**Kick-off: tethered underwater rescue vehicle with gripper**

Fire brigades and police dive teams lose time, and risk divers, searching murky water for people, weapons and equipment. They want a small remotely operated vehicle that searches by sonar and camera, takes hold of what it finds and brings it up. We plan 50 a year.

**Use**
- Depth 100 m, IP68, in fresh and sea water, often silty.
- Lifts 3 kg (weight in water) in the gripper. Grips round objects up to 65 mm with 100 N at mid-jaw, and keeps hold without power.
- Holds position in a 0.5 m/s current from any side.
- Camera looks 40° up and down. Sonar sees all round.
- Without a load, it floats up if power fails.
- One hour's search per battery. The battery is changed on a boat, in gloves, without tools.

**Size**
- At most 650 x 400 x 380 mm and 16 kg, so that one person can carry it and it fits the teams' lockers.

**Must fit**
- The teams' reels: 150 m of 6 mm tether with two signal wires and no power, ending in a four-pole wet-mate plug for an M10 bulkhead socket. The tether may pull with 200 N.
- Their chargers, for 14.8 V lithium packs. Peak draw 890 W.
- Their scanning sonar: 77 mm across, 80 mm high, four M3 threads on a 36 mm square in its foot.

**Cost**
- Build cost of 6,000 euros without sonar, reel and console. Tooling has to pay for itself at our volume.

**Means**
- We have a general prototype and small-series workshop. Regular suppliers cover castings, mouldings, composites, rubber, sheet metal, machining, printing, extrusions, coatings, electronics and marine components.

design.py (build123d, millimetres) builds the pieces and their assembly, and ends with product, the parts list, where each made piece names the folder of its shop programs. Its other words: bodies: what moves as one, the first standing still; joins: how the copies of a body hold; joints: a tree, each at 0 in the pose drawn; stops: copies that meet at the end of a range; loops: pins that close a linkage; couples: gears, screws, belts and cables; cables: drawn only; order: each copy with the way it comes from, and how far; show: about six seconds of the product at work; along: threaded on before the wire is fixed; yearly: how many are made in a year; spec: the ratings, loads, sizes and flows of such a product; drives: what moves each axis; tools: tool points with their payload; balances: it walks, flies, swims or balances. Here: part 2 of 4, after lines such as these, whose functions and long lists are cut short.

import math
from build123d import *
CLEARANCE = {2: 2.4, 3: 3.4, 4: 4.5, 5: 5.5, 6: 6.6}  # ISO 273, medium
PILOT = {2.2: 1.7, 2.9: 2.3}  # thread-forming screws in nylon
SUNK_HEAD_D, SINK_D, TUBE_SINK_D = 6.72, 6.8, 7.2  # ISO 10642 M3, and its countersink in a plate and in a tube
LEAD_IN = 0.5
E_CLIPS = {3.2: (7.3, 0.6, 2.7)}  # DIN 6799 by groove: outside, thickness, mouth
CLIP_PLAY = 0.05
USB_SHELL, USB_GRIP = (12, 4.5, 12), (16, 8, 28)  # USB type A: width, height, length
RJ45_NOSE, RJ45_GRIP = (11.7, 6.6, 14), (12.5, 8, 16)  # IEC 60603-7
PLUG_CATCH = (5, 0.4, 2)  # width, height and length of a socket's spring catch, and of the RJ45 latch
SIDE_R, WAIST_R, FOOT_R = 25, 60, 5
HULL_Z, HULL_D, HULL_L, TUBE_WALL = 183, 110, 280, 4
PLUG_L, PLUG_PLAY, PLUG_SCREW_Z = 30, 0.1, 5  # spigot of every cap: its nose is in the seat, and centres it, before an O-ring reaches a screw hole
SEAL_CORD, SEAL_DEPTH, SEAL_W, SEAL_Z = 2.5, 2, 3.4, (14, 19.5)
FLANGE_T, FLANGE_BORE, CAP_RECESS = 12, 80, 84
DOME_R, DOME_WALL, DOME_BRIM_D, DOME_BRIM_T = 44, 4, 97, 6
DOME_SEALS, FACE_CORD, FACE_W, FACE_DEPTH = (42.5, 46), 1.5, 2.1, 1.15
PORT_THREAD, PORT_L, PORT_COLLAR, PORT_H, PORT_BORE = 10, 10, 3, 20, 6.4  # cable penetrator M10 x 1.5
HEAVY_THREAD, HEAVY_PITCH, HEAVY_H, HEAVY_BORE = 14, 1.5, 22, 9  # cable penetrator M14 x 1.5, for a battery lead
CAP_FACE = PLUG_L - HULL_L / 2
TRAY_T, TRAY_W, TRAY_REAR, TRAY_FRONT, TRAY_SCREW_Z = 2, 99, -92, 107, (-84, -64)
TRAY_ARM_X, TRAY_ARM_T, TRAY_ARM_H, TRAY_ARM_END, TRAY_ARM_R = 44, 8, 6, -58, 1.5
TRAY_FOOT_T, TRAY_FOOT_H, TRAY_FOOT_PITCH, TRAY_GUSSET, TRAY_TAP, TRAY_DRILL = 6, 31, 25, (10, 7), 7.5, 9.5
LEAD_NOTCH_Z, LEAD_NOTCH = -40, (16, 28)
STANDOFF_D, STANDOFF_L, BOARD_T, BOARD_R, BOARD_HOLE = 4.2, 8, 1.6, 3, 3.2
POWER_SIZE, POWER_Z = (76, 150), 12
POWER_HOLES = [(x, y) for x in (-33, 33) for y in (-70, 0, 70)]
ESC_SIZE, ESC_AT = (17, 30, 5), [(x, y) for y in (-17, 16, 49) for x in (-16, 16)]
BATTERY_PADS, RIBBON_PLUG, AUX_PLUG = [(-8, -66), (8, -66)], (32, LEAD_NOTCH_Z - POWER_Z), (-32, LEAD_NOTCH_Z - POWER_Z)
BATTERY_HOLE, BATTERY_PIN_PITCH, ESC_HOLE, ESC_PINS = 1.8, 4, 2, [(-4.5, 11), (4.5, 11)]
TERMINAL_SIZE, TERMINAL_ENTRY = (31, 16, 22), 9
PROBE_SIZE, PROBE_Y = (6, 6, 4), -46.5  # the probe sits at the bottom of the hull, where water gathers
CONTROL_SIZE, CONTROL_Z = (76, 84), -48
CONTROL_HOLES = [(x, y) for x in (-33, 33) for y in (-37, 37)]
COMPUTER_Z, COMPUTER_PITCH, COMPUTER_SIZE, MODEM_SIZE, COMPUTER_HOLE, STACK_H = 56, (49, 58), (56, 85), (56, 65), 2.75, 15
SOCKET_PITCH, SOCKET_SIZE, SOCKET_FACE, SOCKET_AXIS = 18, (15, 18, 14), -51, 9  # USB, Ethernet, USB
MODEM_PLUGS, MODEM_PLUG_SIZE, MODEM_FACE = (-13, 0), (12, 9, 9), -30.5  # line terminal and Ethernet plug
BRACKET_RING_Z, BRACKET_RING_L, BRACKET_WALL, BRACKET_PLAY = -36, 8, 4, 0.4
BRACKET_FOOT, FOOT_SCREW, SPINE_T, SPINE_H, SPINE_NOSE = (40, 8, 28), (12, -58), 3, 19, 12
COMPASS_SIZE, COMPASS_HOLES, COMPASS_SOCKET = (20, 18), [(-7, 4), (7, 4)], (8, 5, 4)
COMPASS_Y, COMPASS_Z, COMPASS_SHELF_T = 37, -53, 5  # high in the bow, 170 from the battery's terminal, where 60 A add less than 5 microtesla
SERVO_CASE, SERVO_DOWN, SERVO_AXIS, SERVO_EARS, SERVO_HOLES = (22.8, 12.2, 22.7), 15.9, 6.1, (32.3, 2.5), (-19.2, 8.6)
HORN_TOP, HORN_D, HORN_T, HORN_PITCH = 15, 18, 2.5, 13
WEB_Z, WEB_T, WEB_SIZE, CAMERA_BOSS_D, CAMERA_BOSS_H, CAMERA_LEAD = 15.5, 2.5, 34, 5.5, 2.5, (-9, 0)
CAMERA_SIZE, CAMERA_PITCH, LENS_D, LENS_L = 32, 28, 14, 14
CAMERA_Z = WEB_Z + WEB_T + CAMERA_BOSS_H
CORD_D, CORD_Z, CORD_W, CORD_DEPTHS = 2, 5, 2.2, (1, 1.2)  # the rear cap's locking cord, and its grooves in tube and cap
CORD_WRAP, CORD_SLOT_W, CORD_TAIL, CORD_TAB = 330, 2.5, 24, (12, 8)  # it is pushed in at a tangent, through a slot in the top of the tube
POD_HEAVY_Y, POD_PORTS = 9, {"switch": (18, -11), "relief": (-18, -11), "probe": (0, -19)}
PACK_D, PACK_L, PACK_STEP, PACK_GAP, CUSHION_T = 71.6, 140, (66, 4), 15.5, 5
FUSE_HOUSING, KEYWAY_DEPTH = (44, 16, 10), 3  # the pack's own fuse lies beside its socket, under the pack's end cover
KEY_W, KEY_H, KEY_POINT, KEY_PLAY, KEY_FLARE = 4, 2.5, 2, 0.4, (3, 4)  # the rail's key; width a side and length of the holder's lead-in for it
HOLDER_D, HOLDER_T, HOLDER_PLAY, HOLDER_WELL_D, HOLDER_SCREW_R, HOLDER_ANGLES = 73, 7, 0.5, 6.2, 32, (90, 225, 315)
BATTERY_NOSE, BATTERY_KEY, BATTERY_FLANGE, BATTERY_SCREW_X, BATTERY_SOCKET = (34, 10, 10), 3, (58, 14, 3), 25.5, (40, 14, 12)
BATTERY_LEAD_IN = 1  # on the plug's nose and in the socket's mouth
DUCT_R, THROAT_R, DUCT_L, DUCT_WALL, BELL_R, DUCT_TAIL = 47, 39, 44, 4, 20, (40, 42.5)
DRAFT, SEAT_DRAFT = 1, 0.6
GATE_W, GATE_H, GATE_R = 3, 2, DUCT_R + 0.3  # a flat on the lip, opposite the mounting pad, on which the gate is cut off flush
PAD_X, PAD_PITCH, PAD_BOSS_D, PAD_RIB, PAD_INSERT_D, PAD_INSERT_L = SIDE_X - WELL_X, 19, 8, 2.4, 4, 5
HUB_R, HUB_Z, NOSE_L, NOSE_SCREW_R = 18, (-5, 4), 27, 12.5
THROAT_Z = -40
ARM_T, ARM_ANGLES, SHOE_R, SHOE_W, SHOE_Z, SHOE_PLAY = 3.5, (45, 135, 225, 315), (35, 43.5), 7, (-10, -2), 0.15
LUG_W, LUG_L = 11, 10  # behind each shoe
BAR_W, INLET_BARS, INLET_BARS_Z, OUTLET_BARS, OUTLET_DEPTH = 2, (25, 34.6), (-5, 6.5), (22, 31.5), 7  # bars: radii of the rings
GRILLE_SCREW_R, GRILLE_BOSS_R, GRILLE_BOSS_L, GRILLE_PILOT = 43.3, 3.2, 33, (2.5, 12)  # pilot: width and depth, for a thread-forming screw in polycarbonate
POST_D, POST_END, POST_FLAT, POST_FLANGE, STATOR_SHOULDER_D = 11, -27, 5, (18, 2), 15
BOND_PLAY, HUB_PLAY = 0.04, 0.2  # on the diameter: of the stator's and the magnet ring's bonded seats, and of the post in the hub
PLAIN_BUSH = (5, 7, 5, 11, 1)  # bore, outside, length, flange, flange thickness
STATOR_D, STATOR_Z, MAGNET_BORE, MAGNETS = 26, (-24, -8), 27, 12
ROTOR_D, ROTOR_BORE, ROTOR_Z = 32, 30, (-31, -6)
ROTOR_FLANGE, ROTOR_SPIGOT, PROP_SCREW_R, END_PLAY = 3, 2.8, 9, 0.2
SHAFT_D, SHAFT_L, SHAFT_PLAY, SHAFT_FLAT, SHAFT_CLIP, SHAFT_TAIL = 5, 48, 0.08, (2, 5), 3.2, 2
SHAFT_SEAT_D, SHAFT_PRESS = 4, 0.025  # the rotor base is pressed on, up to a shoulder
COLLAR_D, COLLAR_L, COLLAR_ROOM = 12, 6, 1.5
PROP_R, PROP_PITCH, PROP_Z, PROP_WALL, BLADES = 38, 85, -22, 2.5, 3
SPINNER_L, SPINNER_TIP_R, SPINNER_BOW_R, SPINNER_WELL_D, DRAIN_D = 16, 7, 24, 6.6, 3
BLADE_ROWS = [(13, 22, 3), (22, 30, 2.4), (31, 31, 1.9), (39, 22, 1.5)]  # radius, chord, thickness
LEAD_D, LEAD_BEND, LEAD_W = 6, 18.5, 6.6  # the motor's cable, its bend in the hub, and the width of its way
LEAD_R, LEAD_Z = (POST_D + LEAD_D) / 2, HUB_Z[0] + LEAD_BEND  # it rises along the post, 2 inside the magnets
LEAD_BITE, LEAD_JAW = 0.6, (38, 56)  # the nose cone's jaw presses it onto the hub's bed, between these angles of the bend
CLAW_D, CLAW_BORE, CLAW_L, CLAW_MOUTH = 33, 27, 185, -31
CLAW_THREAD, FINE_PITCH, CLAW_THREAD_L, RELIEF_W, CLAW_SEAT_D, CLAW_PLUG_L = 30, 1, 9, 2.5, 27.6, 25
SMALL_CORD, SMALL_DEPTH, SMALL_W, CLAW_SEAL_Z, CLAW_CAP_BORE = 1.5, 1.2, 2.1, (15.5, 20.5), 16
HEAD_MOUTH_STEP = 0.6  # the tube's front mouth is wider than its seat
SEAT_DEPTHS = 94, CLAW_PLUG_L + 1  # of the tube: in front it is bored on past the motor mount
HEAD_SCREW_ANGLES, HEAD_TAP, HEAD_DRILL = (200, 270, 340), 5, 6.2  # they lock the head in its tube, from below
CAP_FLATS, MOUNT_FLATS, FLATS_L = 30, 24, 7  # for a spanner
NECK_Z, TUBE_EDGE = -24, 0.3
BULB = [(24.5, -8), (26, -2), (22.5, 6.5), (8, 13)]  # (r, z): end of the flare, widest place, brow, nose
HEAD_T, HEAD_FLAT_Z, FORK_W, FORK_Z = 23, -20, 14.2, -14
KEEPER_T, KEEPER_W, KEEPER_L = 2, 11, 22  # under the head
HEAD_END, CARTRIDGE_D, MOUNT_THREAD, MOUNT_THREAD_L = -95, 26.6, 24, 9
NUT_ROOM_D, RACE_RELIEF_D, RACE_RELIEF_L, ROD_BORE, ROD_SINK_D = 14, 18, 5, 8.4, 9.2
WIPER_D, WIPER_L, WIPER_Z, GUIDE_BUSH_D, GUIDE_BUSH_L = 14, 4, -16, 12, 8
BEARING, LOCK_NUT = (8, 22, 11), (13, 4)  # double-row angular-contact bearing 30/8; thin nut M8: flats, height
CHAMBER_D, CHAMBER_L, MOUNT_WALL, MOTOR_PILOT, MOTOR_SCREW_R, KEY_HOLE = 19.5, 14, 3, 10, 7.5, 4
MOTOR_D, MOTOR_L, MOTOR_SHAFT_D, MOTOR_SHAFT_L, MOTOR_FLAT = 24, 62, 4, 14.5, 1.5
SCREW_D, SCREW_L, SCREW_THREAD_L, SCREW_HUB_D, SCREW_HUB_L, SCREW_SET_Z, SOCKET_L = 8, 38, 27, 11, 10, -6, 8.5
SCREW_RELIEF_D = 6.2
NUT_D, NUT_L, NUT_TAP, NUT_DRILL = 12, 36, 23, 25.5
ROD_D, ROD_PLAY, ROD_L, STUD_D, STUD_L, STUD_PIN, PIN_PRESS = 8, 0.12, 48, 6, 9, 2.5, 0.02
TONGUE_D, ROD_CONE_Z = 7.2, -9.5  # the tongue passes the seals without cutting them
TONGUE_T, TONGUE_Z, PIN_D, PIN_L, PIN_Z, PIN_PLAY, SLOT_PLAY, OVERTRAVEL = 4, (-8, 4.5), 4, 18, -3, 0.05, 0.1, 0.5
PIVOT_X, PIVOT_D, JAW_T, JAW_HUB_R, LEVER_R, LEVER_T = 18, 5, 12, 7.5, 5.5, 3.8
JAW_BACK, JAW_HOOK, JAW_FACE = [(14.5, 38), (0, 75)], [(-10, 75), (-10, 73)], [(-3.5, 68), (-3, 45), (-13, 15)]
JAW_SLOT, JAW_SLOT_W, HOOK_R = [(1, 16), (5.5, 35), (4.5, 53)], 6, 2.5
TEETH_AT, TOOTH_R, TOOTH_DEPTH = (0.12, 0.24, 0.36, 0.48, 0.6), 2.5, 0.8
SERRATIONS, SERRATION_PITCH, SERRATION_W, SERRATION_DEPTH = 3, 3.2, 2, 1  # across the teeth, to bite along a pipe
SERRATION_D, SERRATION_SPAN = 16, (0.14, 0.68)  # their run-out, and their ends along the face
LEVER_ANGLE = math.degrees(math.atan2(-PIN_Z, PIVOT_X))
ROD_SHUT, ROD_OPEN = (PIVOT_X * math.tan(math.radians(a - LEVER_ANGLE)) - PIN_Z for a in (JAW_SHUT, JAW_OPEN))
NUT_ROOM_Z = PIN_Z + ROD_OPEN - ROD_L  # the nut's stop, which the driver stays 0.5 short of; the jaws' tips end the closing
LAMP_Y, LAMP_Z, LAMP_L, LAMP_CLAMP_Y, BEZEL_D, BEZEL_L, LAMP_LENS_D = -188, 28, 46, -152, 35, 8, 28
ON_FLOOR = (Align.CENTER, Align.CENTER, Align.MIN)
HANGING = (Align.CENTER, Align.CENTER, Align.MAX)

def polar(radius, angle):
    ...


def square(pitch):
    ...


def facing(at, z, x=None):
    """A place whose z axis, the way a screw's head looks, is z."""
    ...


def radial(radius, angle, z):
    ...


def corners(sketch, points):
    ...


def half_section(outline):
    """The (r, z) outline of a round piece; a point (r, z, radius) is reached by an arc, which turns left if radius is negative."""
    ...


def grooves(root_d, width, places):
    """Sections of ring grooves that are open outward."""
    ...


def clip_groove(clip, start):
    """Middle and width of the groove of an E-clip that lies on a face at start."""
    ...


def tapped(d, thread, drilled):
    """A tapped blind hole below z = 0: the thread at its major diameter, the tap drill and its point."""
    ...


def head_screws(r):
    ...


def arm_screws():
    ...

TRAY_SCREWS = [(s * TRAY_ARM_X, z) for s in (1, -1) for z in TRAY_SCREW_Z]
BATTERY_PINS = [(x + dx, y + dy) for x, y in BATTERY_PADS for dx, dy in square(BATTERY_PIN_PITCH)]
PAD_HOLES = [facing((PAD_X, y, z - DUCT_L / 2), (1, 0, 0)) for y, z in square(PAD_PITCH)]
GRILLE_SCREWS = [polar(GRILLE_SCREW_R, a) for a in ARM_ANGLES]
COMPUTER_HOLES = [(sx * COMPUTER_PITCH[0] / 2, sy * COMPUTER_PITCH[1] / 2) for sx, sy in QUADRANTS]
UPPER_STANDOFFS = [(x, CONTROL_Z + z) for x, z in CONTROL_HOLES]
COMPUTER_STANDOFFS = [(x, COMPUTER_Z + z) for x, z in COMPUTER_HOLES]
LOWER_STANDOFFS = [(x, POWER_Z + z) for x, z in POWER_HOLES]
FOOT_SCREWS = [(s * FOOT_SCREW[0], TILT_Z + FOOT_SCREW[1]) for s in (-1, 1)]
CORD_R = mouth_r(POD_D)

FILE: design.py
def tray_plan():
    """y runs along the hull."""
    with BuildSketch() as plan:
        with Locations((0, TRAY_REAR)):
            RectangleRounded(TRAY_W, TRAY_FRONT - TRAY_REAR, BOARD_R, align=(Align.CENTER, Align.MIN))
        with Locations([(s * TRAY_W / 2, LEAD_NOTCH_Z) for s in (-1, 1)]):
            RectangleRounded(*LEAD_NOTCH, FOOT_R, mode=Mode.SUBTRACT)
        with Locations(UPPER_STANDOFFS + COMPUTER_STANDOFFS + LOWER_STANDOFFS):
            Circle(STANDOFF_D / 2, mode=Mode.SUBTRACT)
        with Locations(FOOT_SCREWS + TRAY_SCREWS):
            Circle(CLEARANCE[3] / 2, mode=Mode.SUBTRACT)
    return plan.sketch


def make_tray():
    """In the hull's frame: the top is y = 0."""
    with BuildPart() as tray:
        extrude(Plane((0, 0, 0), (1, 0, 0), (0, -1, 0)) * tray_plan(), TRAY_T)
    return tray.part


def tray_arm_screws():
    """In a tray arm: the two holes of its foot, and the two that the tray is screwed to."""
    return ([facing((TRAY_FOOT_T, s * TRAY_FOOT_PITCH / 2, 0), (1, 0, 0)) for s in (-1, 1)], [facing((z - CAP_FACE, -TRAY_T, 0), (0, 1, 0)) for z in TRAY_SCREW_Z])


def make_tray_arm():
    """Two of them carry the tray level from the rear cap, whose face is x = 0."""
    foot, end, under = TRAY_FOOT_H / 2, TRAY_ARM_END - CAP_FACE, -TRAY_T - TRAY_ARM_H
    roots = [(TRAY_FOOT_T, under), (TRAY_FOOT_T + TRAY_GUSSET[0], -TRAY_T), (TRAY_FOOT_T, TRAY_GUSSET[1])]
    in_foot, in_arm = tray_arm_screws()
    with BuildPart() as arm:
        with BuildSketch() as side:
            Polygon((0, -foot), (TRAY_FOOT_T, -foot), roots[0], (end, under), (end, -TRAY_T), *roots[1:], (TRAY_FOOT_T, foot), (0, foot), align=None)
            fillet(corners(side, roots), TRAY_ARM_R)
        extrude(amount=TRAY_ARM_T / 2, both=True)
        with Locations(in_foot):
            Hole(CLEARANCE[3] / 2, TRAY_FOOT_T + 1)
        with Locations(in_arm):
            Hole(3 / 2, TRAY_ARM_H + 1)
    return arm.part


def board(size, holes, hole=BOARD_HOLE):
    with BuildPart() as laminate:
        with BuildSketch():
            RectangleRounded(*size, BOARD_R)
            with Locations(holes):
                Circle(hole / 2, mode=Mode.SUBTRACT)
        extrude(amount=BOARD_T)
    return laminate.part


def make_power_board():
    with BuildPart() as laminate:
        add(board(POWER_SIZE, POWER_HOLES))
        with Locations(BATTERY_PINS):
            Hole(BATTERY_HOLE / 2)
        with Locations(ESC_AT), Locations(ESC_PINS):
            Hole(ESC_HOLE / 2)
    return laminate.part


def make_control_board():
    return board(CONTROL_SIZE, CONTROL_HOLES)


def make_camera_bracket():
    """Holds the servo at the dome's centre, the origin, carries the compass, and centres the tray in the dome flange."""
    r, front = FLANGE_BORE / 2 - BRACKET_PLAY, BRACKET_RING_Z + BRACKET_RING_L
    rim = r - BRACKET_WALL / 2
    spine = [(rim, BRACKET_RING_Z), (rim, front), (SPINE_H / 2, SERVO_HOLES[0] - 2), (SPINE_H / 2, SERVO_AXIS + 1), (SPINE_H / 4, SPINE_NOSE)]
    with BuildPart() as bracket:
        revolve(half_section([(r - BRACKET_WALL, BRACKET_RING_Z), (r, BRACKET_RING_Z), (r, front - 2), (r - 1, front), (r - BRACKET_WALL, front)]), Axis.Z)
        with BuildSketch(Plane.YZ):
            Polygon(*spine, *((-y, z) for y, z in reversed(spine)), align=None)
            with Locations((0, SERVO_AXIS - SERVO_CASE[0] / 2)):
                Rectangle(SERVO_CASE[1] + 0.5, SERVO_CASE[0] + 0.5, mode=Mode.SUBTRACT)
            with Locations([(0, z) for z in SERVO_HOLES]):
                Circle(CLEARANCE[2] / 2, mode=Mode.SUBTRACT)
        extrude(amount=SPINE_T, dir=(-1, 0, 0))
        with Locations((0, 0, BRACKET_RING_Z)):
            Box(2 * rim, BRACKET_FOOT[1], BRACKET_RING_L, align=(Align.CENTER, Align.MIN, Align.MIN))
            Box(*BRACKET_FOOT, align=(Align.CENTER, Align.MIN, Align.MAX))
        with Locations([facing((s * FOOT_SCREW[0], 0, FOOT_SCREW[1]), (0, -1, 0)) for s in (-1, 1)]):
            Hole(PILOT[2.9] / 2, BRACKET_FOOT[1] + 1)
        with Locations((0, COMPASS_Y, front - 2)):
            Box(COMPASS_SIZE[0], COMPASS_SHELF_T, front - 2 - COMPASS_Z + COMPASS_SIZE[1] / 2, align=(Align.CENTER, Align.MAX, Align.MAX))
        with Locations([facing((x, COMPASS_Y, COMPASS_Z + z), (0, 1, 0)) for x, z in COMPASS_HOLES]):
            Hole(PILOT[2.2] / 2, COMPASS_SHELF_T + 1)
    return bracket.part


def make_camera_cradle():
    with BuildPart() as cradle:
        with BuildSketch(Plane.XY.offset(WEB_Z)):
            RectangleRounded(WEB_SIZE + 1, WEB_SIZE, 2)
            with Locations(CAMERA_LEAD):
                Circle(4, mode=Mode.SUBTRACT)
        extrude(amount=WEB_T)
        with BuildSketch(Plane.YZ.offset(HORN_TOP)):
            Circle(HORN_D / 2 + 1)
            Polygon((HORN_D / 2 + 1, 0), (CAMERA_PITCH / 2, WEB_Z), (-CAMERA_PITCH / 2, WEB_Z), (-HORN_D / 2 - 1, 0), align=None)
            Circle(2.5, mode=Mode.SUBTRACT)
            with GridLocations(1, HORN_PITCH, 1, 2):
                Circle(CLEARANCE[2] / 2, mode=Mode.SUBTRACT)
        extrude(amount=WEB_T)
        with Locations([(x, y, CAMERA_Z) for x, y in square(CAMERA_PITCH)]):
            Cylinder(CAMERA_BOSS_D / 2, CAMERA_BOSS_H, align=HANGING)
            Hole(PILOT[2.2] / 2, CAMERA_BOSS_H + WEB_T + 1)
    return cradle.part


# ================================================================ thruster
def nozzle_outline():
    """An even wall: the bore narrows to the throat, the inlet is a bell mouth with a round lip."""
    lip, neck = DUCT_WALL / 2, THROAT_R + 0.3
    flare = math.acos((neck + BELL_R - DUCT_R + lip) / (BELL_R - lip))
    neck_z = -lip - (BELL_R - lip) * math.sin(flare)
    inner, outer = ((neck + BELL_R - r * math.cos(flare), neck_z + r * math.sin(flare)) for r in (BELL_R, BELL_R - DUCT_WALL))
    return [(DUCT_TAIL[0], -DUCT_L), (THROAT_R, THROAT_Z), (neck, neck_z), (*inner, BELL_R), (DUCT_R, -lip, lip), (*outer, lip),
            (neck + DUCT_WALL, neck_z, DUCT_WALL - BELL_R), (DUCT_TAIL[1], -DUCT_L)]


def duct_moulding():
    """Nozzle and mounting pad in one moulding; z = 0 is the inlet's lip. With its grille off, the outlet lets the propeller out."""
    pad_h = PAD_X - THROAT_R - 1
    with BuildPart() as duct:
        revolve(half_section(nozzle_outline()), Axis.Z)
        for angle in ARM_ANGLES:
            with BuildSketch(Plane.XY.offset(-DUCT_WALL / 2).rotated((0, 0, angle))):
                with Locations((DUCT_R, 0)):
                    Rectangle(DUCT_R - SHOE_R[1] + 1, LUG_W, align=(Align.MAX, Align.CENTER))
            extrude(amount=-LUG_L, taper=SEAT_DRAFT)
        with Locations([(x, y, -DUCT_L) for x, y in GRILLE_SCREWS]):  # bosses for the outlet's grille; they run up into the lugs, so that the mould opens
            Cone(GRILLE_BOSS_R, GRILLE_BOSS_R + GRILLE_BOSS_L * math.tan(math.radians(SEAT_DRAFT)), GRILLE_BOSS_L, align=ON_FLOOR)
        with Locations([facing((x, y, -DUCT_L), (0, 0, -1)) for x, y in GRILLE_SCREWS]):
            Hole(GRILLE_PILOT[0] / 2, GRILLE_PILOT[1])
        with Locations(PAD_HOLES):
            Cone(PAD_BOSS_D / 2 + pad_h * math.tan(math.radians(DRAFT)), PAD_BOSS_D / 2, pad_h, align=HANGING)
        for angle in ARM_ANGLES[:2]:
            with BuildSketch(Plane.YZ.offset(PAD_X - pad_h)):
                with Locations((0, -DUCT_L / 2)):
                    Rectangle(PAD_PITCH * 2**0.5, PAD_RIB, rotation=angle)
            extrude(amount=pad_h, taper=DRAFT)
        with Locations(PAD_HOLES):
            Hole(PAD_INSERT_D / 2, PAD_INSERT_L + 4)
        for angle in ARM_ANGLES:  # pockets for the motor base's shoes
            with BuildSketch(Plane.XY.offset(SHOE_Z[0]).rotated((0, 0, angle))):
                with Locations((SHOE_R[1] + SHOE_PLAY, 0)):
                    Rectangle(SHOE_R[1] - SHOE_R[0], SHOE_W + 2 * SHOE_PLAY, align=(Align.MAX, Align.CENTER))
            extrude(amount=1 - SHOE_Z[0], taper=-SEAT_DRAFT, mode=Mode.SUBTRACT)
        with Locations((-GATE_R, 0, -DUCT_WALL / 2)):
            Box(DUCT_WALL / 2, GATE_W, GATE_H, align=(Align.MIN, Align.CENTER, Align.CENTER))
    return duct.part


def make_duct():
    with BuildPart() as duct:
        add(duct_moulding())
        with Locations(arm_screws()):
            Hole(CLEARANCE[3] / 2, DUCT_WALL + 1)
    return duct.part


def make_outlet_grille():
    """z = 0 lies on the duct's tail. The spinner turns in its open middle."""
    with BuildPart() as grille:
        with BuildSketch():
            Circle(DUCT_TAIL[1])
            with Locations(GRILLE_SCREWS):
                Circle(GRILLE_BOSS_R)
            Circle(DUCT_TAIL[0], mode=Mode.SUBTRACT)
            for r in sorted(OUTLET_BARS, reverse=True):
                Circle(r + BAR_W / 2)
                Circle(r - BAR_W / 2, mode=Mode.SUBTRACT)
            with PolarLocations((OUTLET_BARS[0] + DUCT_TAIL[1]) / 2, len(ARM_ANGLES), ARM_ANGLES[0]):
                Rectangle(DUCT_TAIL[1] - OUTLET_BARS[0] - 1, BAR_W)
            with Locations(GRILLE_SCREWS):
                Circle(CLEARANCE[3] / 2, mode=Mode.SUBTRACT)
        extrude(amount=-OUTLET_DEPTH)
    return grille.part


LEAD_CENTRE = (-LEAD_R - LEAD_BEND, HUB_Z[0])  # (x, z) of the cable's bend


def on_bend(radius, angle):
    return Vector(LEAD_CENTRE) + Vector(polar(radius, angle))


def post_section(d, play=0):
    """Round, with the flat that keys post and stator, on the cable's side."""
    with BuildSketch() as section:
        Circle((d + play) / 2)
        with Locations((-POST_FLAT - play / 2, 0)):
            Rectangle(d, d, align=(Align.MAX, Align.CENTER), mode=Mode.SUBTRACT)
    return section.sketch


def make_motor_base():
    """Hub and four arms with shoes; two rings on the arms are the inlet's grille. The cable passes the hub in a closed way, and bends over a bed."""
    bed = LEAD_BEND - LEAD_D / 2
    with BuildPart() as base:
        with BuildSketch(Plane.XZ):
            Polygon((HUB_R - 1, HUB_Z[0]), (SHOE_R[0] + 1, SHOE_Z[0]), (SHOE_R[0] + 1, SHOE_Z[1]), (HUB_R - 1, HUB_Z[1]), align=None)
        arm = extrude(amount=ARM_T / 2, both=True, mode=Mode.PRIVATE)
        for angle in ARM_ANGLES:
            add(arm, rotation=(0, 0, angle))
            with Locations(radial(SHOE_R[1], angle, sum(SHOE_Z) / 2)):
                Box(SHOE_Z[1] - SHOE_Z[0], SHOE_W, SHOE_R[1] - SHOE_R[0], align=HANGING)
                Hole(PILOT[2.9] / 2, 7.5)
        with BuildSketch(Plane.XY.offset(INLET_BARS_Z[0])):
            for r in sorted(INLET_BARS, reverse=True):
                Circle(r + BAR_W / 2)
                Circle(r - BAR_W / 2, mode=Mode.SUBTRACT)
        extrude(amount=INLET_BARS_Z[1] - INLET_BARS_Z[0])
        bore = (POST_D + HUB_PLAY) / 2
        revolve(half_section([(bore, HUB_Z[1]), (HUB_R, HUB_Z[1]), (HUB_R, HUB_Z[0]), (STATOR_SHOULDER_D / 2, HUB_Z[0]),
                              (STATOR_SHOULDER_D / 2, STATOR_Z[1]), (bore, STATOR_Z[1])]), Axis.Z)
        extrude(Pos(0, 0, HUB_Z[1]) * post_section(POST_FLANGE[0], HUB_PLAY), -POST_FLANGE[1], mode=Mode.SUBTRACT)
        with BuildSketch(Plane.XZ):
            with Locations((0, STATOR_Z[1])):
                Rectangle(LEAD_R + LEAD_D / 2, HUB_Z[0] - STATOR_Z[1], align=(Align.MAX, Align.MIN))
            with Locations((0, HUB_Z[0])):
                Rectangle(HUB_R - 1, HUB_Z[1] - HUB_Z[0], align=(Align.MAX, Align.MIN))
        extrude(amount=LEAD_W / 2, both=True, mode=Mode.SUBTRACT)
        with BuildSketch(Plane.XZ):
            with Locations(LEAD_CENTRE):
                Circle(bed)
            with Locations((0, HUB_Z[0])):
                Rectangle(HUB_R - 0.5, LEAD_BEND, align=(Align.MAX, Align.MIN), mode=Mode.INTERSECT)
        extrude(amount=LEAD_W / 2, both=True)
        with Locations([(0, s * NOSE_SCREW_R, HUB_Z[1]) for s in (-1, 1)]):
            Hole(PILOT[2.9] / 2, 8)
    return base.part


def post_outline():
    r, (flange, t) = (POST_D - BOND_PLAY) / 2, POST_FLANGE
    return [(r - 0.3, POST_END), (r, POST_END + 0.3), (r, HUB_Z[1] - t), (flange / 2, HUB_Z[1] - t), (flange / 2, HUB_Z[1])]


def make_bearing_post():
    """Carries the stator outside and both bushes in one reamed bore. The nose cone holds its flange down in the hub."""
    bore = PLAIN_BUSH[1] / 2
    with BuildPart() as post:
        revolve(half_section([(bore, POST_END + 0.3), (bore + 0.3, POST_END), *post_outline(), (bore + 0.3, HUB_Z[1]), (bore, HUB_Z[1] - 0.3)]), Axis.Z)
        with Locations((-POST_FLAT, 0, POST_END)):
            Box(POST_FLANGE[0], POST_FLANGE[0], HUB_Z[1] - POST_END, align=(Align.MAX, Align.CENTER, Align.MIN), mode=Mode.SUBTRACT)
    return post.part


def make_nose_cone():
    """Its two screws also clamp the cable, between its jaw and the hub's bed; the jaw keeps the cable off the collar."""
    room, (first, last), jaw = COLLAR_D / 2 + COLLAR_ROOM, LEAD_JAW, LEAD_BEND + LEAD_D / 2 - LEAD_BITE
    heel, toe = on_bend(jaw, first), on_bend(jaw, last)
    with BuildPart() as cone:
        revolve(half_section([(room, 0), (HUB_R, 0), (HUB_R, 5), (3, NOSE_L - 0.5, -23), (0, NOSE_L, -9), (0, 17), (room, 12)]), Axis.Z)
        with Locations([(0, s * NOSE_SCREW_R, NOSE_L) for s in (-1, 1)]):
            CounterBoreHole(CLEARANCE[3] / 2, 3, NOSE_L - 6, NOSE_L)
        with BuildSketch(Plane.XZ.shift_origin((0, 0, -HUB_Z[1]))):
            with BuildLine():
                ThreePointArc(heel, on_bend(jaw, (first + last) / 2), toe)
                mouth = on_bend(jaw + 2 * LEAD_BITE, last + 8)
                Polyline(toe, mouth, (LEAD_CENTRE[0], LEAD_Z + 2 * LEAD_D), (LEAD_CENTRE[0], 0), (0, 0), (0, heel.Y), heel)
            make_face()
        extrude(amount=(LEAD_W + 2 * HUB_PLAY) / 2, both=True, mode=Mode.SUBTRACT)
    return cone.part


ROTOR_BACK = ROTOR_Z[0] - ROTOR_FLANGE


def propeller(hand):
    """Blades, hub and spinner in one. Its two screws lie in wells in the spinner, where a key reaches them on the vehicle."""
    back = ROTOR_BACK - PROP_WALL
    with BuildPart() as screw:
        for r, chord, thickness in BLADE_ROWS:
            with BuildSketch(Plane.YZ.offset(r)):
                with Locations((0, PROP_Z)):
                    SlotOverall(chord, thickness, rotation=hand * math.degrees(math.atan(PROP_PITCH / (2 * math.pi * r))))
        blade = loft(mode=Mode.PRIVATE)
        with PolarLocations(0, BLADES):
            add(blade)
        Cylinder(PROP_R, 4 * DUCT_L, mode=Mode.INTERSECT)
        revolve(half_section([(0, ROTOR_Z[1]), (HUB_R, ROTOR_Z[1]), (HUB_R, back), (SPINNER_TIP_R, back - SPINNER_L, SPINNER_BOW_R), (0, back - SPINNER_L)]), Axis.Z)
        with Locations((0, 0, ROTOR_BACK)):
            Cylinder(ROTOR_D / 2 + 0.2, DUCT_L, align=ON_FLOOR, mode=Mode.SUBTRACT)
            Hole(E_CLIPS[SHAFT_CLIP][0] / 2 + 0.6, DUCT_L)
            with PolarLocations(PROP_SCREW_R, 2, 90):
                Hole(DRAIN_D / 2, DUCT_L)
        with Locations([facing((s * PROP_SCREW_R, 0, back - SPINNER_L), (0, 0, -1)) for s in (-1, 1)]):
            CounterBoreHole(CLEARANCE[3] / 2, SPINNER_WELL_D / 2, SPINNER_L, SPINNER_L + 2 * PROP_WALL)
    return screw.part


def make_right_propeller():
    return propeller(1)


def make_left_propeller():
    return propeller(-1)


def rotor_outline():
    r, top = (ROTOR_BORE - BOND_PLAY) / 2, ROTOR_FLANGE + ROTOR_SPIGOT
    return [(ROTOR_D / 2, 0), (ROTOR_D / 2, ROTOR_FLANGE), (r, ROTOR_FLANGE), (r, top - LEAD_IN), (r - LEAD_IN, top)]


def make_rotor_base():
    with BuildPart() as disc:
        revolve(half_section([(SHAFT_SEAT_D / 2, 0), *rotor_outline(), (SHAFT_SEAT_D / 2, ROTOR_FLANGE + ROTOR_SPIGOT)]), Axis.Z)
        chamfer(disc.faces().sort_by(Axis.Z)[-1].inner_wires()[0].edges(), 0.2)
        with PolarLocations(PROP_SCREW_R, 2):
            Hole(3 / 2)
        with PolarLocations(PROP_SCREW_R, 2, 90):  # they let the rotor's cup run dry
            Hole(DRAIN_D / 2)
    return disc.part


SHAFT_Z = ROTOR_BACK - SHAFT_TAIL
SHAFT_GROOVE = clip_groove(SHAFT_CLIP, SHAFT_TAIL - E_CLIPS[SHAFT_CLIP][1] - CLIP_PLAY)
COLLAR_Z = HUB_Z[1] + PLAIN_BUSH[4] + END_PLAY
SET_SCREW_Z = COLLAR_Z + COLLAR_L / 2


SHAFT_SHOULDER = SHAFT_TAIL + ROTOR_FLANGE + ROTOR_SPIGOT


def shaft_outline():
    seat, r = (SHAFT_SEAT_D + SHAFT_PRESS) / 2, (SHAFT_D - SHAFT_PLAY) / 2
    return [(seat - 0.2, 0), (seat, 0.6), (seat, SHAFT_SHOULDER), (r, SHAFT_SHOULDER), (r, SHAFT_L - 0.3), (r - 0.3, SHAFT_L)]


def make_rotor_shaft():
    """Carries no torque: the magnet ring drives the propeller through the rotor base, which is pressed on between shoulder and clip.
    Clip and collar take the reverse thrust."""
    with BuildPart() as shaft:
        revolve(half_section([(0, 0), *shaft_outline(), (0, SHAFT_L)]), Axis.Z)
        revolve(grooves(SHAFT_CLIP, SHAFT_GROOVE[1], SHAFT_GROOVE[:1]), Axis.Z, mode=Mode.SUBTRACT)
        with Locations((SHAFT_FLAT[0], 0, SET_SCREW_Z - SHAFT_Z)):
            Box(2, SHAFT_D, SHAFT_FLAT[1], align=(Align.MIN, Align.CENTER, Align.CENTER), mode=Mode.SUBTRACT)
    return shaft.part


def make_shaft_collar():
    with BuildPart() as collar:
        Cylinder(COLLAR_D / 2, COLLAR_L, align=ON_FLOOR)
        chamfer(collar.edges().sort_by(Axis.Z)[-1], 0.3)
        Hole(SHAFT_D / 2)
        with Locations(radial(0, 0, COLLAR_L / 2)):
            Cylinder(3 / 2, COLLAR_D, align=ON_FLOOR, mode=Mode.SUBTRACT)
    return collar.part


# ================================================================ claw
def claw_plug_outline(z, d):
    """The sealed spigot of head and cap, from its tip up to its shoulder at z; d is that of the head's pilot or of the cap's thread."""
    r = (CLAW_SEAT_D - PLUG_PLAY) / 2
    return [(r - 0.45, z - CLAW_PLUG_L), (r, z - CLAW_PLUG_L + 1), (r, z - CLAW_THREAD_L - 1.25), (d / 2, z - CLAW_THREAD_L), (d / 2, z)]


CLAW_SEAL_ROOT, HEAD_SEAT_D = CLAW_SEAT_D - 2 * SMALL_DEPTH, CLAW_SEAT_D + 2 * HEAD_MOUTH_STEP
CLAW_RELIEF_D, MOUNT_RELIEF_D = CLAW_THREAD - 1.6, MOUNT_THREAD - 1.6
MOUNT_SHOULDER = HEAD_END + MOUNT_THREAD_L + RELIEF_W + 1
GUIDE_ENDS = PIN_Z + ROD_SHUT - OVERTRAVEL, PIN_Z + ROD_OPEN + OVERTRAVEL
GUIDE_BUSH_Z = WIPER_Z - WIPER_L - SEAL_W
ROD_SEAL_Z = GUIDE_BUSH_Z + SEAL_W / 2, GUIDE_BUSH_Z - GUIDE_BUSH_L - SMALL_W / 2
# Diameter and floor of each step of the head's bore: for the wiper, for the main O-ring and the guide bush, for the second O-ring
GLAND_STEPS = [(WIPER_D, WIPER_Z - WIPER_L), (GUIDE_BUSH_D, GUIDE_BUSH_Z - GUIDE_BUSH_L), (ROD_D + 2 * SMALL_DEPTH, GUIDE_BUSH_Z - GUIDE_BUSH_L - SMALL_W)]


def head_outline():
    flare, widest, brow, nose = BULB
    return [(MOUNT_THREAD / 2 - 0.8, HEAD_END), (MOUNT_THREAD / 2, HEAD_END + 0.8), (MOUNT_THREAD / 2, MOUNT_SHOULDER), (CARTRIDGE_D / 2, MOUNT_SHOULDER),
            *claw_plug_outline(CLAW_MOUTH, HEAD_SEAT_D - PLUG_PLAY), (CLAW_D / 2, CLAW_MOUTH), (CLAW_D / 2, NECK_Z), flare, (*widest, -13), (*brow, -13), (*nose, -26)]


def gland_outline():
    """The head's bore from its nose inward. The seals stand still in it, and only plastic and rubber touch the rod."""
    (wiper, wiper_floor), (bush, bush_floor), (ring, ring_floor) = GLAND_STEPS
    return [(wiper / 2, BULB[-1][1]), (wiper / 2, wiper_floor), (bush / 2 + 0.3, wiper_floor), (bush / 2, wiper_floor - LEAD_IN), (bush / 2, bush_floor),
            (ring / 2, bush_floor), (ring / 2, ring_floor), (ROD_BORE / 2, ring_floor)]


def make_claw_head():
    with BuildPart() as head:
        revolve(half_section([(ROD_BORE / 2, HEAD_END), *head_outline(), *gland_outline()]), Axis.Z)
        revolve(grooves(CLAW_SEAL_ROOT, SMALL_W, [CLAW_MOUTH - z for z in CLAW_SEAL_Z]), Axis.Z, mode=Mode.SUBTRACT)
        revolve(grooves(MOUNT_RELIEF_D, RELIEF_W, [MOUNT_SHOULDER - RELIEF_W / 2]), Axis.Z, mode=Mode.SUBTRACT)
        with Locations((0, 0, HEAD_END)):
            for d, end in ((RACE_RELIEF_D, HEAD_END + RACE_RELIEF_L), (NUT_ROOM_D, NUT_ROOM_Z)):
                Cylinder(d / 2, end - HEAD_END, align=ON_FLOOR, mode=Mode.SUBTRACT)
        with Locations(facing((0, 0, NUT_ROOM_Z), (0, 0, -1))):  # lead-in for the rod
            CounterSinkHole(ROD_BORE / 2, ROD_SINK_D / 2, 2, 60)
        with Locations(head_screws(HEAD_SEAT_D / 2)):
            add(tapped(3, HEAD_TAP, HEAD_DRILL), mode=Mode.SUBTRACT)
        with Locations((0, 0, FORK_Z)):
            Box(2 * CLAW_D, FORK_W, CLAW_D, align=ON_FLOOR, mode=Mode.SUBTRACT)
        with Locations([(0, s * (HEAD_T + CLAW_D) / 2, HEAD_FLAT_Z) for s in (-1, 1)]):
            Box(2 * CLAW_D, CLAW_D, 2 * CLAW_D, align=ON_FLOOR, mode=Mode.SUBTRACT)
        with Locations([facing((s * PIVOT_X, HEAD_T / 2, 0), (0, 1, 0)) for s in (-1, 1)]):
            Hole(PIVOT_D / 2, HEAD_T)
        with BuildSketch(Plane.XZ):  # in the lower cheek: guides the cross pin, which keeps the rod from turning
            with Locations((0, sum(GUIDE_ENDS) / 2)):
                SlotCenterToCenter(GUIDE_ENDS[1] - GUIDE_ENDS[0], PIN_D + SLOT_PLAY, rotation=90)
        extrude(amount=HEAD_T, mode=Mode.SUBTRACT)
    return head.part


def keeper_plan():
    with BuildSketch() as plan:
        SlotCenterToCenter(2 * PIVOT_X, KEEPER_W)
        RectangleRounded(KEEPER_W, KEEPER_L, 3)
        fillet(corners(plan, square(KEEPER_W)), 2)
        with GridLocations(2 * PIVOT_X, 1, 2, 1):
            Circle(CLEARANCE[5] / 2, mode=Mode.SUBTRACT)
    return plan.sketch


def make_pin_keeper():
    """Covers the guide slot, so that the cross pin stays in; with it off, pin and jaws come out by hand."""
    with BuildPart() as keeper:
        extrude(keeper_plan(), KEEPER_T)
    return keeper.part


def claw_mouth_outlines():
    """The ends of the claw's tube, each from its face at z = 0 inward. In front: pilot, lead-in, seat. Behind: thread, relief, lead-in, seat."""
    pilot, major, r, relief = HEAD_SEAT_D / 2, CLAW_THREAD / 2, CLAW_SEAT_D / 2, -CLAW_THREAD_L - RELIEF_W
    mouths = ([(pilot + TUBE_EDGE, 0), (pilot, -TUBE_EDGE), (pilot, relief)],
              [(major + TUBE_EDGE, 0), (major, -TUBE_EDGE), (major, -CLAW_THREAD_L), (major + 0.1, -CLAW_THREAD_L), (major + 0.1, relief), (r + 0.5, relief)])
    return [[*mouth, (r, relief - 1.5), (r, -depth), (CLAW_BORE / 2, -depth - 1)] for mouth, depth in zip(mouths, SEAT_DEPTHS)]


def make_claw_tube():
    front, rear = ([(CLAW_D / 2, -TUBE_EDGE), (CLAW_D / 2 - TUBE_EDGE, 0), *mouth] for mouth in claw_mouth_outlines())
    with BuildPart() as tube:
        revolve(half_section(front + [(r, -CLAW_L - z) for r, z in reversed(rear)]), Axis.Z)
        with Locations([radial(CLAW_D / 2, a, -PLUG_SCREW_Z) for a in HEAD_SCREW_ANGLES]):
            CounterSinkHole(CLEARANCE[3] / 2, SINK_D / 2, TUBE_WALL, 90)
    return tube.part


def claw_cap_outline():
    return [*claw_plug_outline(0, CLAW_THREAD), (CLAW_D / 2, 0), (CLAW_D / 2, PORT_L - LEAD_IN), (CLAW_D / 2 - LEAD_IN, PORT_L)]


def spanner_flats(across, start):
    """What is cut away to leave two flats."""
    with BuildPart() as waste:
        with Locations([(0, s * across, start) for s in (-1, 1)]):
            Box(2 * across, across, FLATS_L, align=ON_FLOOR)
    return waste.part

def make_claw_cap():
    with BuildPart() as cap:
        revolve(half_section([(CLAW_CAP_BORE / 2, 0), (CLAW_CAP_BORE / 2, -CLAW_PLUG_L), *claw_cap_outline(), (PORT_THREAD / 2, PORT_L), (PORT_THREAD / 2, 0)]), Axis.Z)
        revolve(grooves(CLAW_SEAL_ROOT, SMALL_W, [-z for z in CLAW_SEAL_Z]), Axis.Z, mode=Mode.SUBTRACT)
        revolve(grooves(CLAW_RELIEF_D, RELIEF_W, [-RELIEF_W / 2]), Axis.Z, mode=Mode.SUBTRACT)
        add(spanner_flats(CAP_FLATS, PORT_L - FLATS_L), mode=Mode.SUBTRACT)
    return cap.part


MOUNT_MOUTH, MOUNT_END = BEARING[2] + MOUNT_THREAD_L, -CHAMBER_L - MOUNT_WALL
MOUNT_RELIEF_Z = BEARING[2] - 0.5


def make_motor_mount():
    """Screws onto the head and clamps the bearing's outer ring; z = 0 is the bearing's shoulder."""
    major, r = MOUNT_THREAD / 2, CARTRIDGE_D / 2
    with BuildPart() as mount:
        revolve(half_section([(MOTOR_PILOT / 2, MOUNT_END), (r, MOUNT_END), (r, MOUNT_MOUTH), (major, MOUNT_MOUTH), (major, MOUNT_RELIEF_Z + RELIEF_W),
                              (major + 0.1, MOUNT_RELIEF_Z + RELIEF_W), (major + 0.1, MOUNT_RELIEF_Z), (BEARING[1] / 2 + 0.4, MOUNT_RELIEF_Z),
                              (BEARING[1] / 2, MOUNT_RELIEF_Z - 0.4), (BEARING[1] / 2, 0), (CHAMBER_D / 2, 0), (CHAMBER_D / 2, -CHAMBER_L),
                              (MOTOR_PILOT / 2, -CHAMBER_L)]), Axis.Z)
        with Locations((0, 0, -CHAMBER_L)), PolarLocations(MOTOR_SCREW_R, 3, 60):
            Hole(CLEARANCE[2] / 2, MOUNT_WALL + 1)
        with Locations(radial(r, 0, SCREW_SET_Z)):
            Hole(KEY_HOLE / 2, r)
        add(spanner_flats(MOUNT_FLATS, MOUNT_END), mode=Mode.SUBTRACT)
    return mount.part


SCREW_RELIEF_Z = SCREW_L - SCREW_THREAD_L - LEAD_IN


def screw_outline():
    hub, r = SCREW_HUB_D / 2, SCREW_D / 2
    return [(hub - 0.3, -SCREW_HUB_L), (hub, 0.3 - SCREW_HUB_L), (hub, 0), (r, 0), (r, SCREW_L - 0.9), (r - 0.9, SCREW_L)]


def make_lead_screw():
    """M8 x 1.25, self-locking; z = 0 is the shoulder against which the lock nut draws the bearing.
    At the motor's current limit it pushes or pulls 1.3 kN at most, against the 3.4 kN that the bearing stands along its axis."""
    with BuildPart() as screw:
        revolve(half_section([(0, -SCREW_HUB_L), *screw_outline(), (0, SCREW_L)]), Axis.Z)
        revolve(grooves(SCREW_RELIEF_D, RELIEF_W, [SCREW_RELIEF_Z]), Axis.Z, mode=Mode.SUBTRACT)
        with Locations((0, 0, -SCREW_HUB_L)):
            Cylinder(MOTOR_SHAFT_D / 2, SOCKET_L, align=ON_FLOOR, mode=Mode.SUBTRACT)
        with Locations(radial(0, 0, SCREW_SET_Z)):
            Cylinder(3 / 2, SCREW_HUB_D, align=ON_FLOOR, mode=Mode.SUBTRACT)
    return screw.part


def make_lead_nut():
    with BuildPart() as nut:
        Cylinder(NUT_D / 2, NUT_L, align=HANGING)
        chamfer(nut.edges().filter_by(GeomType.CIRCLE), 0.3)
        CounterSinkHole(STUD_D / 2, STUD_D / 2 + 0.3, NUT_L, 90)
        with Locations(facing((0, 0, -NUT_L), (0, 0, -1))):
            add(tapped(SCREW_D, NUT_TAP, NUT_DRILL), mode=Mode.SUBTRACT)
        with Locations(facing((0, 0, -STUD_L / 2), (0, 1, 0))):
            Hole((STUD_PIN - PIN_PRESS) / 2)
    return nut.part


def rod_outline():
    stud, r = (STUD_D - 0.04) / 2, (ROD_D - ROD_PLAY) / 2
    return [(stud - 0.4, -ROD_L - STUD_L), (stud, 0.4 - ROD_L - STUD_L), (stud, -ROD_L), (r, -ROD_L),
            (r, ROD_CONE_Z), (TONGUE_D / 2, TONGUE_Z[0]), (TONGUE_D / 2, TONGUE_Z[1] - LEAD_IN), (TONGUE_D / 2 - LEAD_IN, TONGUE_Z[1])]


def make_push_rod():
    """The origin is the middle of the cross pin."""
    with BuildPart() as rod:
        revolve(half_section([(0, -ROD_L - STUD_L), *rod_outline(), (0, TONGUE_Z[1])]), Axis.Z)
        with Locations([(0, s * (TONGUE_T + ROD_D) / 2, TONGUE_Z[0]) for s in (-1, 1)]):
            Box(2 * ROD_D, ROD_D, 2 * ROD_D, align=ON_FLOOR, mode=Mode.SUBTRACT)
        for z, d in ((0, PIN_D + PIN_PLAY), (-ROD_L - STUD_L / 2, STUD_PIN)):
            with Locations(facing((0, 0, z), (0, 1, 0))):
                Hole(d / 2, ROD_D)
    return rod.part


def off_face(share, by):
    """A point that stands off a jaw's gripping face, a share of the way from hook to heel."""
    face = Edge.make_three_point_arc(*JAW_FACE)
    return face @ share + (face % share).cross(Vector(0, 0, 1)) * by


def serration_arc():
    first, last = SERRATION_SPAN
    return Edge.make_three_point_arc(*(off_face(t, SERRATION_D / 2 - SERRATION_DEPTH) for t in (first, (first + last) / 2, last)))


SERRATION_Z = [(k - (SERRATIONS - 1) / 2) * SERRATION_PITCH for k in range(SERRATIONS)]


def make_jaw():
    """The origin is the pivot, y points to the tip. The lever is a third as thick, so that two jaws lap round the rod's tongue.
    The hooks close behind a pipe of up to 76, which then stays in without friction."""
    pin_near, pin_far = (polar(r, 180 + LEVER_ANGLE) for r in (PIVOT_X - 0.2, PIVOT_X + 1.5))
    heel = polar(JAW_HUB_R, 200)
    with BuildPart() as jaw:
        with BuildSketch() as finger:
            with BuildLine():
                ThreePointArc((JAW_HUB_R, 0), *JAW_BACK)
                Polyline(JAW_BACK[1], *JAW_HOOK, JAW_FACE[0])
                ThreePointArc(*JAW_FACE)
                Line(JAW_FACE[-1], heel)
                ThreePointArc(heel, (0, -JAW_HUB_R), (JAW_HUB_R, 0))
            make_face()
            fillet(corners(finger, [JAW_BACK[1], JAW_HOOK[0]]), 1)
            fillet(corners(finger, JAW_FACE[:1]), HOOK_R)
            with Locations([off_face(t, TOOTH_R - TOOTH_DEPTH) for t in TEETH_AT]):
                Circle(TOOTH_R, mode=Mode.SUBTRACT)
            SlotArc(Edge.make_three_point_arc(*JAW_SLOT), JAW_SLOT_W, mode=Mode.SUBTRACT)
        extrude(amount=JAW_T / 2, both=True)
        with BuildSketch(*(Plane.XY.offset(z) for z in SERRATION_Z)):
            SlotArc(serration_arc(), SERRATION_D)
        extrude(amount=SERRATION_W / 2, both=True, mode=Mode.SUBTRACT)
        with BuildSketch(Plane.XY.offset(-JAW_T / 2)):
            eye = Vector(pin_far) * 0.97
            with Locations(eye):
                Circle(LEVER_R)
            Polygon(eye + Vector(polar(LEVER_R, 275)), polar(JAW_HUB_R, 275), (0, 0), JAW_FACE[-1], eye + Vector(polar(LEVER_R, 146)), align=None)
            SlotCenterPoint((Vector(pin_near) + Vector(pin_far)) / 2, pin_far, PIN_D + SLOT_PLAY, mode=Mode.SUBTRACT)
        extrude(amount=LEVER_T)
        Hole(PLAIN_BUSH[1] / 2)
    return jaw.part


# ================================================================ bought units
def make_stator():
    with BuildPart() as stator:
        with BuildSketch(Plane.XY.offset(STATOR_Z[0])):
            Circle(POST_D / 2)
            with Locations((-POST_FLAT - HUB_PLAY / 2, 0)):
                Rectangle(2, POST_D, align=(Align.MAX, Align.CENTER), mode=Mode.SUBTRACT)
        bore = extrude(amount=STATOR_Z[1] - STATOR_Z[0], mode=Mode.PRIVATE)
        with BuildSketch(Plane.XY.offset(STATOR_Z[0])):
            Circle(STATOR_D / 2)
            with PolarLocations(STATOR_D / 2, 9):  # the gaps between nine wound teeth, filled with epoxy
                Rectangle(2, 1.5, mode=Mode.SUBTRACT)
        extrude(amount=STATOR_Z[1] - STATOR_Z[0])
        add(bore, mode=Mode.SUBTRACT)
    return stator.part


def make_magnet_ring():
    with BuildPart() as ring:
        with Locations((0, 0, ROTOR_Z[0])):
            Cylinder(ROTOR_D / 2, ROTOR_Z[1] - ROTOR_Z[0], align=ON_FLOOR)
        with Locations(facing((0, 0, ROTOR_Z[0]), (0, 0, -1))):
            CounterSinkHole(ROTOR_BORE / 2, ROTOR_BORE / 2 + 0.3, DUCT_L, 90)
        with BuildSketch(Plane.XY.offset(STATOR_Z[0])):
            Circle(ROTOR_BORE / 2 + 0.5)
            Circle(MAGNET_BORE / 2, mode=Mode.SUBTRACT)
            with PolarLocations(MAGNET_BORE / 2, MAGNETS):
                Rectangle(2, 1.2, mode=Mode.SUBTRACT)
        extrude(amount=STATOR_Z[1] - STATOR_Z[0])
    return ring.part


def make_plain_bush():
    bore, outside, length, flange, t = PLAIN_BUSH
    with BuildPart() as bush:
        revolve(half_section([(bore / 2, t), (flange / 2, t), (flange / 2, 0), (outside / 2, 0), (outside / 2, t - length + 0.5),
                              (outside / 2 - 0.3, t - length), (bore / 2, t - length)]), Axis.Z)
    return bush.part


def make_dome():
    inner = DOME_R - DOME_WALL
    with BuildPart() as dome:
        revolve(half_section([(inner, 0), (DOME_BRIM_D / 2, 0), (DOME_BRIM_D / 2, DOME_BRIM_T - LEAD_IN), (DOME_BRIM_D / 2 - LEAD_IN, DOME_BRIM_T),
                              (DOME_R, DOME_BRIM_T), (0, DOME_BRIM_T + DOME_R, -DOME_R), (0, DOME_BRIM_T + inner), (inner, DOME_BRIM_T, inner)]), Axis.Z)
    return dome.part


def port_fitting(top_d, height, bore=0.0, d=PORT_THREAD):
    """A bulkhead fitting with an O-ring groove under its collar: penetrator, vent, valve, switch, depth sensor, socket."""
    r = d / 2
    with BuildPart() as fitting:
        revolve(half_section([(0, -PORT_L), (r - 0.9, -PORT_L), (r, 0.9 - PORT_L), (r, FACE_DEPTH), (r + FACE_W, FACE_DEPTH), (r + FACE_W, 0), (r + PORT_COLLAR, 0),
                              (r + PORT_COLLAR, 2.5), (top_d / 2, 2.5), (top_d / 2, height - 1), (top_d / 2 - 1, height), (0, height)]), Axis.Z)
        with BuildSketch(Plane.XY.offset(2.5)):
            RegularPolygon(r + PORT_COLLAR / 2, 6, major_radius=False)
        extrude(amount=5)
        if bore:
            Hole(bore / 2)
    return fitting.part


def make_penetrator():
    return port_fitting(12, PORT_H, PORT_BORE)


def make_battery_penetrator():
    return port_fitting(16, HEAVY_H, HEAVY_BORE, HEAVY_THREAD)


def make_vent_plug():
    return port_fitting(11, 13)


def make_depth_sensor():
    return port_fitting(8, 10)


def make_power_switch():
    return port_fitting(12.5, 24)


def make_tether_socket():
    return port_fitting(12.5, 16)


def make_relief_valve():
    return port_fitting(12.5, 18)


def make_leak_probe():
    with BuildPart() as probe:
        Box(*PROBE_SIZE, align=ON_FLOOR)
    return probe.part


def battery_key(play):
    """The section of the battery plug's nose; two cut corners keep plus and minus from being swapped."""
    with BuildSketch() as key:
        Rectangle(BATTERY_NOSE[0] + play, BATTERY_NOSE[1] + play)
        chamfer(key.vertices().group_by(Axis.Y)[-1], BATTERY_KEY)
    return key.sketch


def make_battery_pack():
    """z = 0 is the end that carries the socket. The fuse is built in, between the cells and the socket's plus pole; the keyway lies between two rows of cells."""
    r, step = PACK_D / 2, PACK_STEP[0] / 2
    with BuildPart() as pack:
        revolve(half_section([(0, 0), (step - 1, 0), (step, -1), (step, -PACK_STEP[1]), (r, -PACK_STEP[1]), (r, 2 - PACK_L), (r - 2, -PACK_L, 2), (0, -PACK_L)]), Axis.Z)
        with Locations((0, POD_HEAVY_Y)):
            Box(*BATTERY_SOCKET, align=ON_FLOOR)
        extrude(Pos(0, POD_HEAVY_Y, BATTERY_SOCKET[2]) * battery_key(0.4), -BATTERY_NOSE[2], mode=Mode.SUBTRACT)
        chamfer(pack.faces().sort_by(Axis.Z)[-1].inner_wires()[0].edges(), BATTERY_LEAD_IN)
        with Locations((0, POD_HEAVY_Y - BATTERY_SOCKET[1] / 2)):
            Box(*FUSE_HOUSING, align=(Align.CENTER, Align.MAX, Align.MIN))
        with Locations((0, KEYWAY_DEPTH - r)):
            Box(KEY_W + KEY_PLAY, r, PACK_L, align=(Align.CENTER, Align.MAX, Align.MAX), mode=Mode.SUBTRACT)
    return pack.part


def make_battery_plug():
    """z = 0 is the underside of its flange."""
    with BuildPart() as plug_body:
        Box(*BATTERY_FLANGE, align=ON_FLOOR)
        fillet(plug_body.edges().filter_by(Axis.Z), 3)
        with GridLocations(2 * BATTERY_SCREW_X, 1, 2, 1):
            Hole(CLEARANCE[3] / 2)
        extrude(battery_key(0), BATTERY_FLANGE[2] + BATTERY_NOSE[2])
        chamfer(plug_body.faces().sort_by(Axis.Z)[-1].edges(), BATTERY_LEAD_IN)
        Box(*BATTERY_NOSE[:2], HOLDER_T, align=HANGING)
    return plug_body.part


def make_battery_terminal():
    with BuildPart() as block:
        Box(*TERMINAL_SIZE, align=ON_FLOOR)
        for x, _ in BATTERY_PADS:
            with Locations(facing((x, -TERMINAL_SIZE[1] / 2, TERMINAL_ENTRY), (0, -1, 0)), (x, 0, TERMINAL_SIZE[2])):  # wire entry, clamp screw
                Hole(HEAVY_BORE / 2, 3)
    return block.part


def make_locking_cord():
    """As it lies in the hatch's grooves; its tail leaves at the top, along +x."""
    with BuildPart() as cord:
        with BuildLine() as path:
            Line((CORD_TAIL, CORD_R), (0, CORD_R))
            CenterArc((0, 0), CORD_R, 90, CORD_WRAP)
        with BuildSketch(Plane.YZ.offset(CORD_TAIL)):
            with Locations((CORD_R, 0)):
                Circle(CORD_D / 2)
        sweep(path=path.line)
        with BuildSketch():
            with Locations((CORD_TAIL - 1, CORD_R)):
                RectangleRounded(*CORD_TAB, 2, align=(Align.MIN, Align.CENTER))
        extrude(amount=CORD_SLOT_W / 2, both=True)
    return cord.part


def make_speed_controller():
    with BuildPart() as module:
        Box(*ESC_SIZE, align=ON_FLOOR)
        fillet(module.edges().filter_by(Axis.Z), 1)
    return module.part


def computer_socket(k):
    return facing((k * SOCKET_PITCH, SOCKET_FACE, BOARD_T + SOCKET_AXIS), (0, -1, 0), (1, 0, 0))


def plug_catch(nose, play=0):
    width, height, length = PLUG_CATCH
    with BuildPart() as catch:
        with Locations((0, nose[1] / 2, -nose[2] / 2)):
            Box(width + play, 2 * height + play, length + play)
    return catch.part


def lead_plug(nose, grip):
    """z = 0 is the socket's face."""
    with BuildPart() as plug_body:
        Box(*grip, align=ON_FLOOR)
        fillet(plug_body.edges().filter_by(Axis.Z), 2)
        Box(*nose, align=HANGING)
        add(plug_catch(nose, 0.2), mode=Mode.SUBTRACT)
    return plug_body.part


def make_compass():
    with BuildPart() as module:
        add(board(COMPASS_SIZE, COMPASS_HOLES, CLEARANCE[2]))
        with Locations((0, -COMPASS_SIZE[1] / 2, BOARD_T)):
            Box(*COMPASS_SOCKET, align=(Align.CENTER, Align.MIN, Align.MIN))
        with Locations((0, COMPASS_HOLES[0][1], BOARD_T)):  # the sensor
            Box(3, 3, 1, align=ON_FLOOR)
    return module.part


def make_video_computer():
    overhang = (COMPUTER_SIZE[1] - MODEM_SIZE[1]) / 2
    with BuildPart() as computer:
        with Locations((0, -overhang)):
            add(board(COMPUTER_SIZE, [(x, y + overhang) for x, y in COMPUTER_HOLES], COMPUTER_HOLE))
        with Locations([(k * SOCKET_PITCH, SOCKET_FACE, BOARD_T) for k in (-1, 0, 1)]):  # Ethernet and USB sockets
            Box(*SOCKET_SIZE, align=(Align.CENTER, Align.MIN, Align.MIN))
        for k, nose in ((-1, USB_SHELL), (0, RJ45_NOSE), (1, USB_SHELL)):
            with Locations(computer_socket(k)):
                Box(*nose, align=HANGING, mode=Mode.SUBTRACT)
                add(plug_catch(nose))
        with Locations((0, 4, BOARD_T)):  # processor under its sink
            Box(16, 16, 7, align=ON_FLOOR)
        with Locations((-24.5, 0, BOARD_T)):  # pin header
            Box(5, 48, 8, align=ON_FLOOR)
    return computer.part


def make_tether_modem():
    with BuildPart() as modem:
        add(board(MODEM_SIZE, COMPUTER_HOLES, COMPUTER_HOLE))
        with Locations((0, 6, BOARD_T)):
            Box(32, 36, 7, align=ON_FLOOR)
        with Locations([(x, MODEM_FACE, BOARD_T) for x in MODEM_PLUGS]):
            Box(*MODEM_PLUG_SIZE, align=(Align.CENTER, Align.MIN, Align.MIN))
    return modem.part


def make_servo_case():
    middle, top = SERVO_AXIS - SERVO_CASE[0] / 2, SERVO_CASE[2] - SERVO_DOWN
    with BuildPart() as case:
        with Locations((middle, 0, -SERVO_DOWN)):
            Box(*SERVO_CASE, align=ON_FLOOR)
        with Locations((middle, 0)):
            Box(SERVO_EARS[0], SERVO_CASE[1], SERVO_EARS[1], align=ON_FLOOR)
        with Locations([(x, 0) for x in SERVO_HOLES]):
            Hole(2 / 2)
        with Locations((0, 0, top)):
            Cylinder(5.8, 4, align=ON_FLOOR)
        with Locations((0, 0, top + 2)):
            Cylinder(2.45, 2, align=ON_FLOOR, mode=Mode.SUBTRACT)
    return case.part


def make_servo_horn():
    with BuildPart() as horn:
        with Locations((0, 0, HORN_TOP)):
            Cylinder(2.4, HORN_TOP - (SERVO_CASE[2] - SERVO_DOWN + 2), align=HANGING)
            Cylinder(HORN_D / 2, HORN_T, align=HANGING)
        with GridLocations(HORN_PITCH, 1, 2, 1):
            Hole(2 / 2)
    return horn.part


def make_camera():
    with BuildPart() as camera:
        with BuildSketch():
            RectangleRounded(CAMERA_SIZE + 1, CAMERA_SIZE + 1, 2)
            with Locations(square(CAMERA_PITCH)):
                Circle(CLEARANCE[2] / 2, mode=Mode.SUBTRACT)
        extrude(amount=BOARD_T)
        with Locations((0, 0, BOARD_T)):
            Box(LENS_D + 2, LENS_D + 2, 4, align=ON_FLOOR)
            Cylinder(LENS_D / 2, LENS_L, align=ON_FLOOR)
        with Locations((0, 0, BOARD_T + LENS_L)):
            CounterSinkHole(2.5, LENS_D / 2 - 1.5, 2, 140)
    return camera.part


def make_lamp_body():
    """z = 0 is the bezel's face; the beam goes along +z."""
    r, bezel = CLAW_D / 2, BEZEL_D / 2
    with BuildPart() as lamp:
        revolve(half_section([(0, -5), (LAMP_LENS_D / 2, -5), (LAMP_LENS_D / 2, 0), (bezel - 1, 0), (bezel, -1), (bezel, -BEZEL_L), (r, -BEZEL_L),
                              (r, 1 - LAMP_L), (r - 1, -LAMP_L), (6, -LAMP_L), (6, -LAMP_L - 12), (0, -LAMP_L - 12)]), Axis.Z)
        revolve(grooves(CLAW_D - 3, 1.5, (-12, -16, -20, -24)), Axis.Z, mode=Mode.SUBTRACT)
    return lamp.part


def make_lamp_lens():
    with BuildPart() as lens:
        revolve(half_section([(0, -5), (LAMP_LENS_D / 2, -5), (LAMP_LENS_D / 2, 1), (0, 4, -34)]), Axis.Z)
    return lens.part
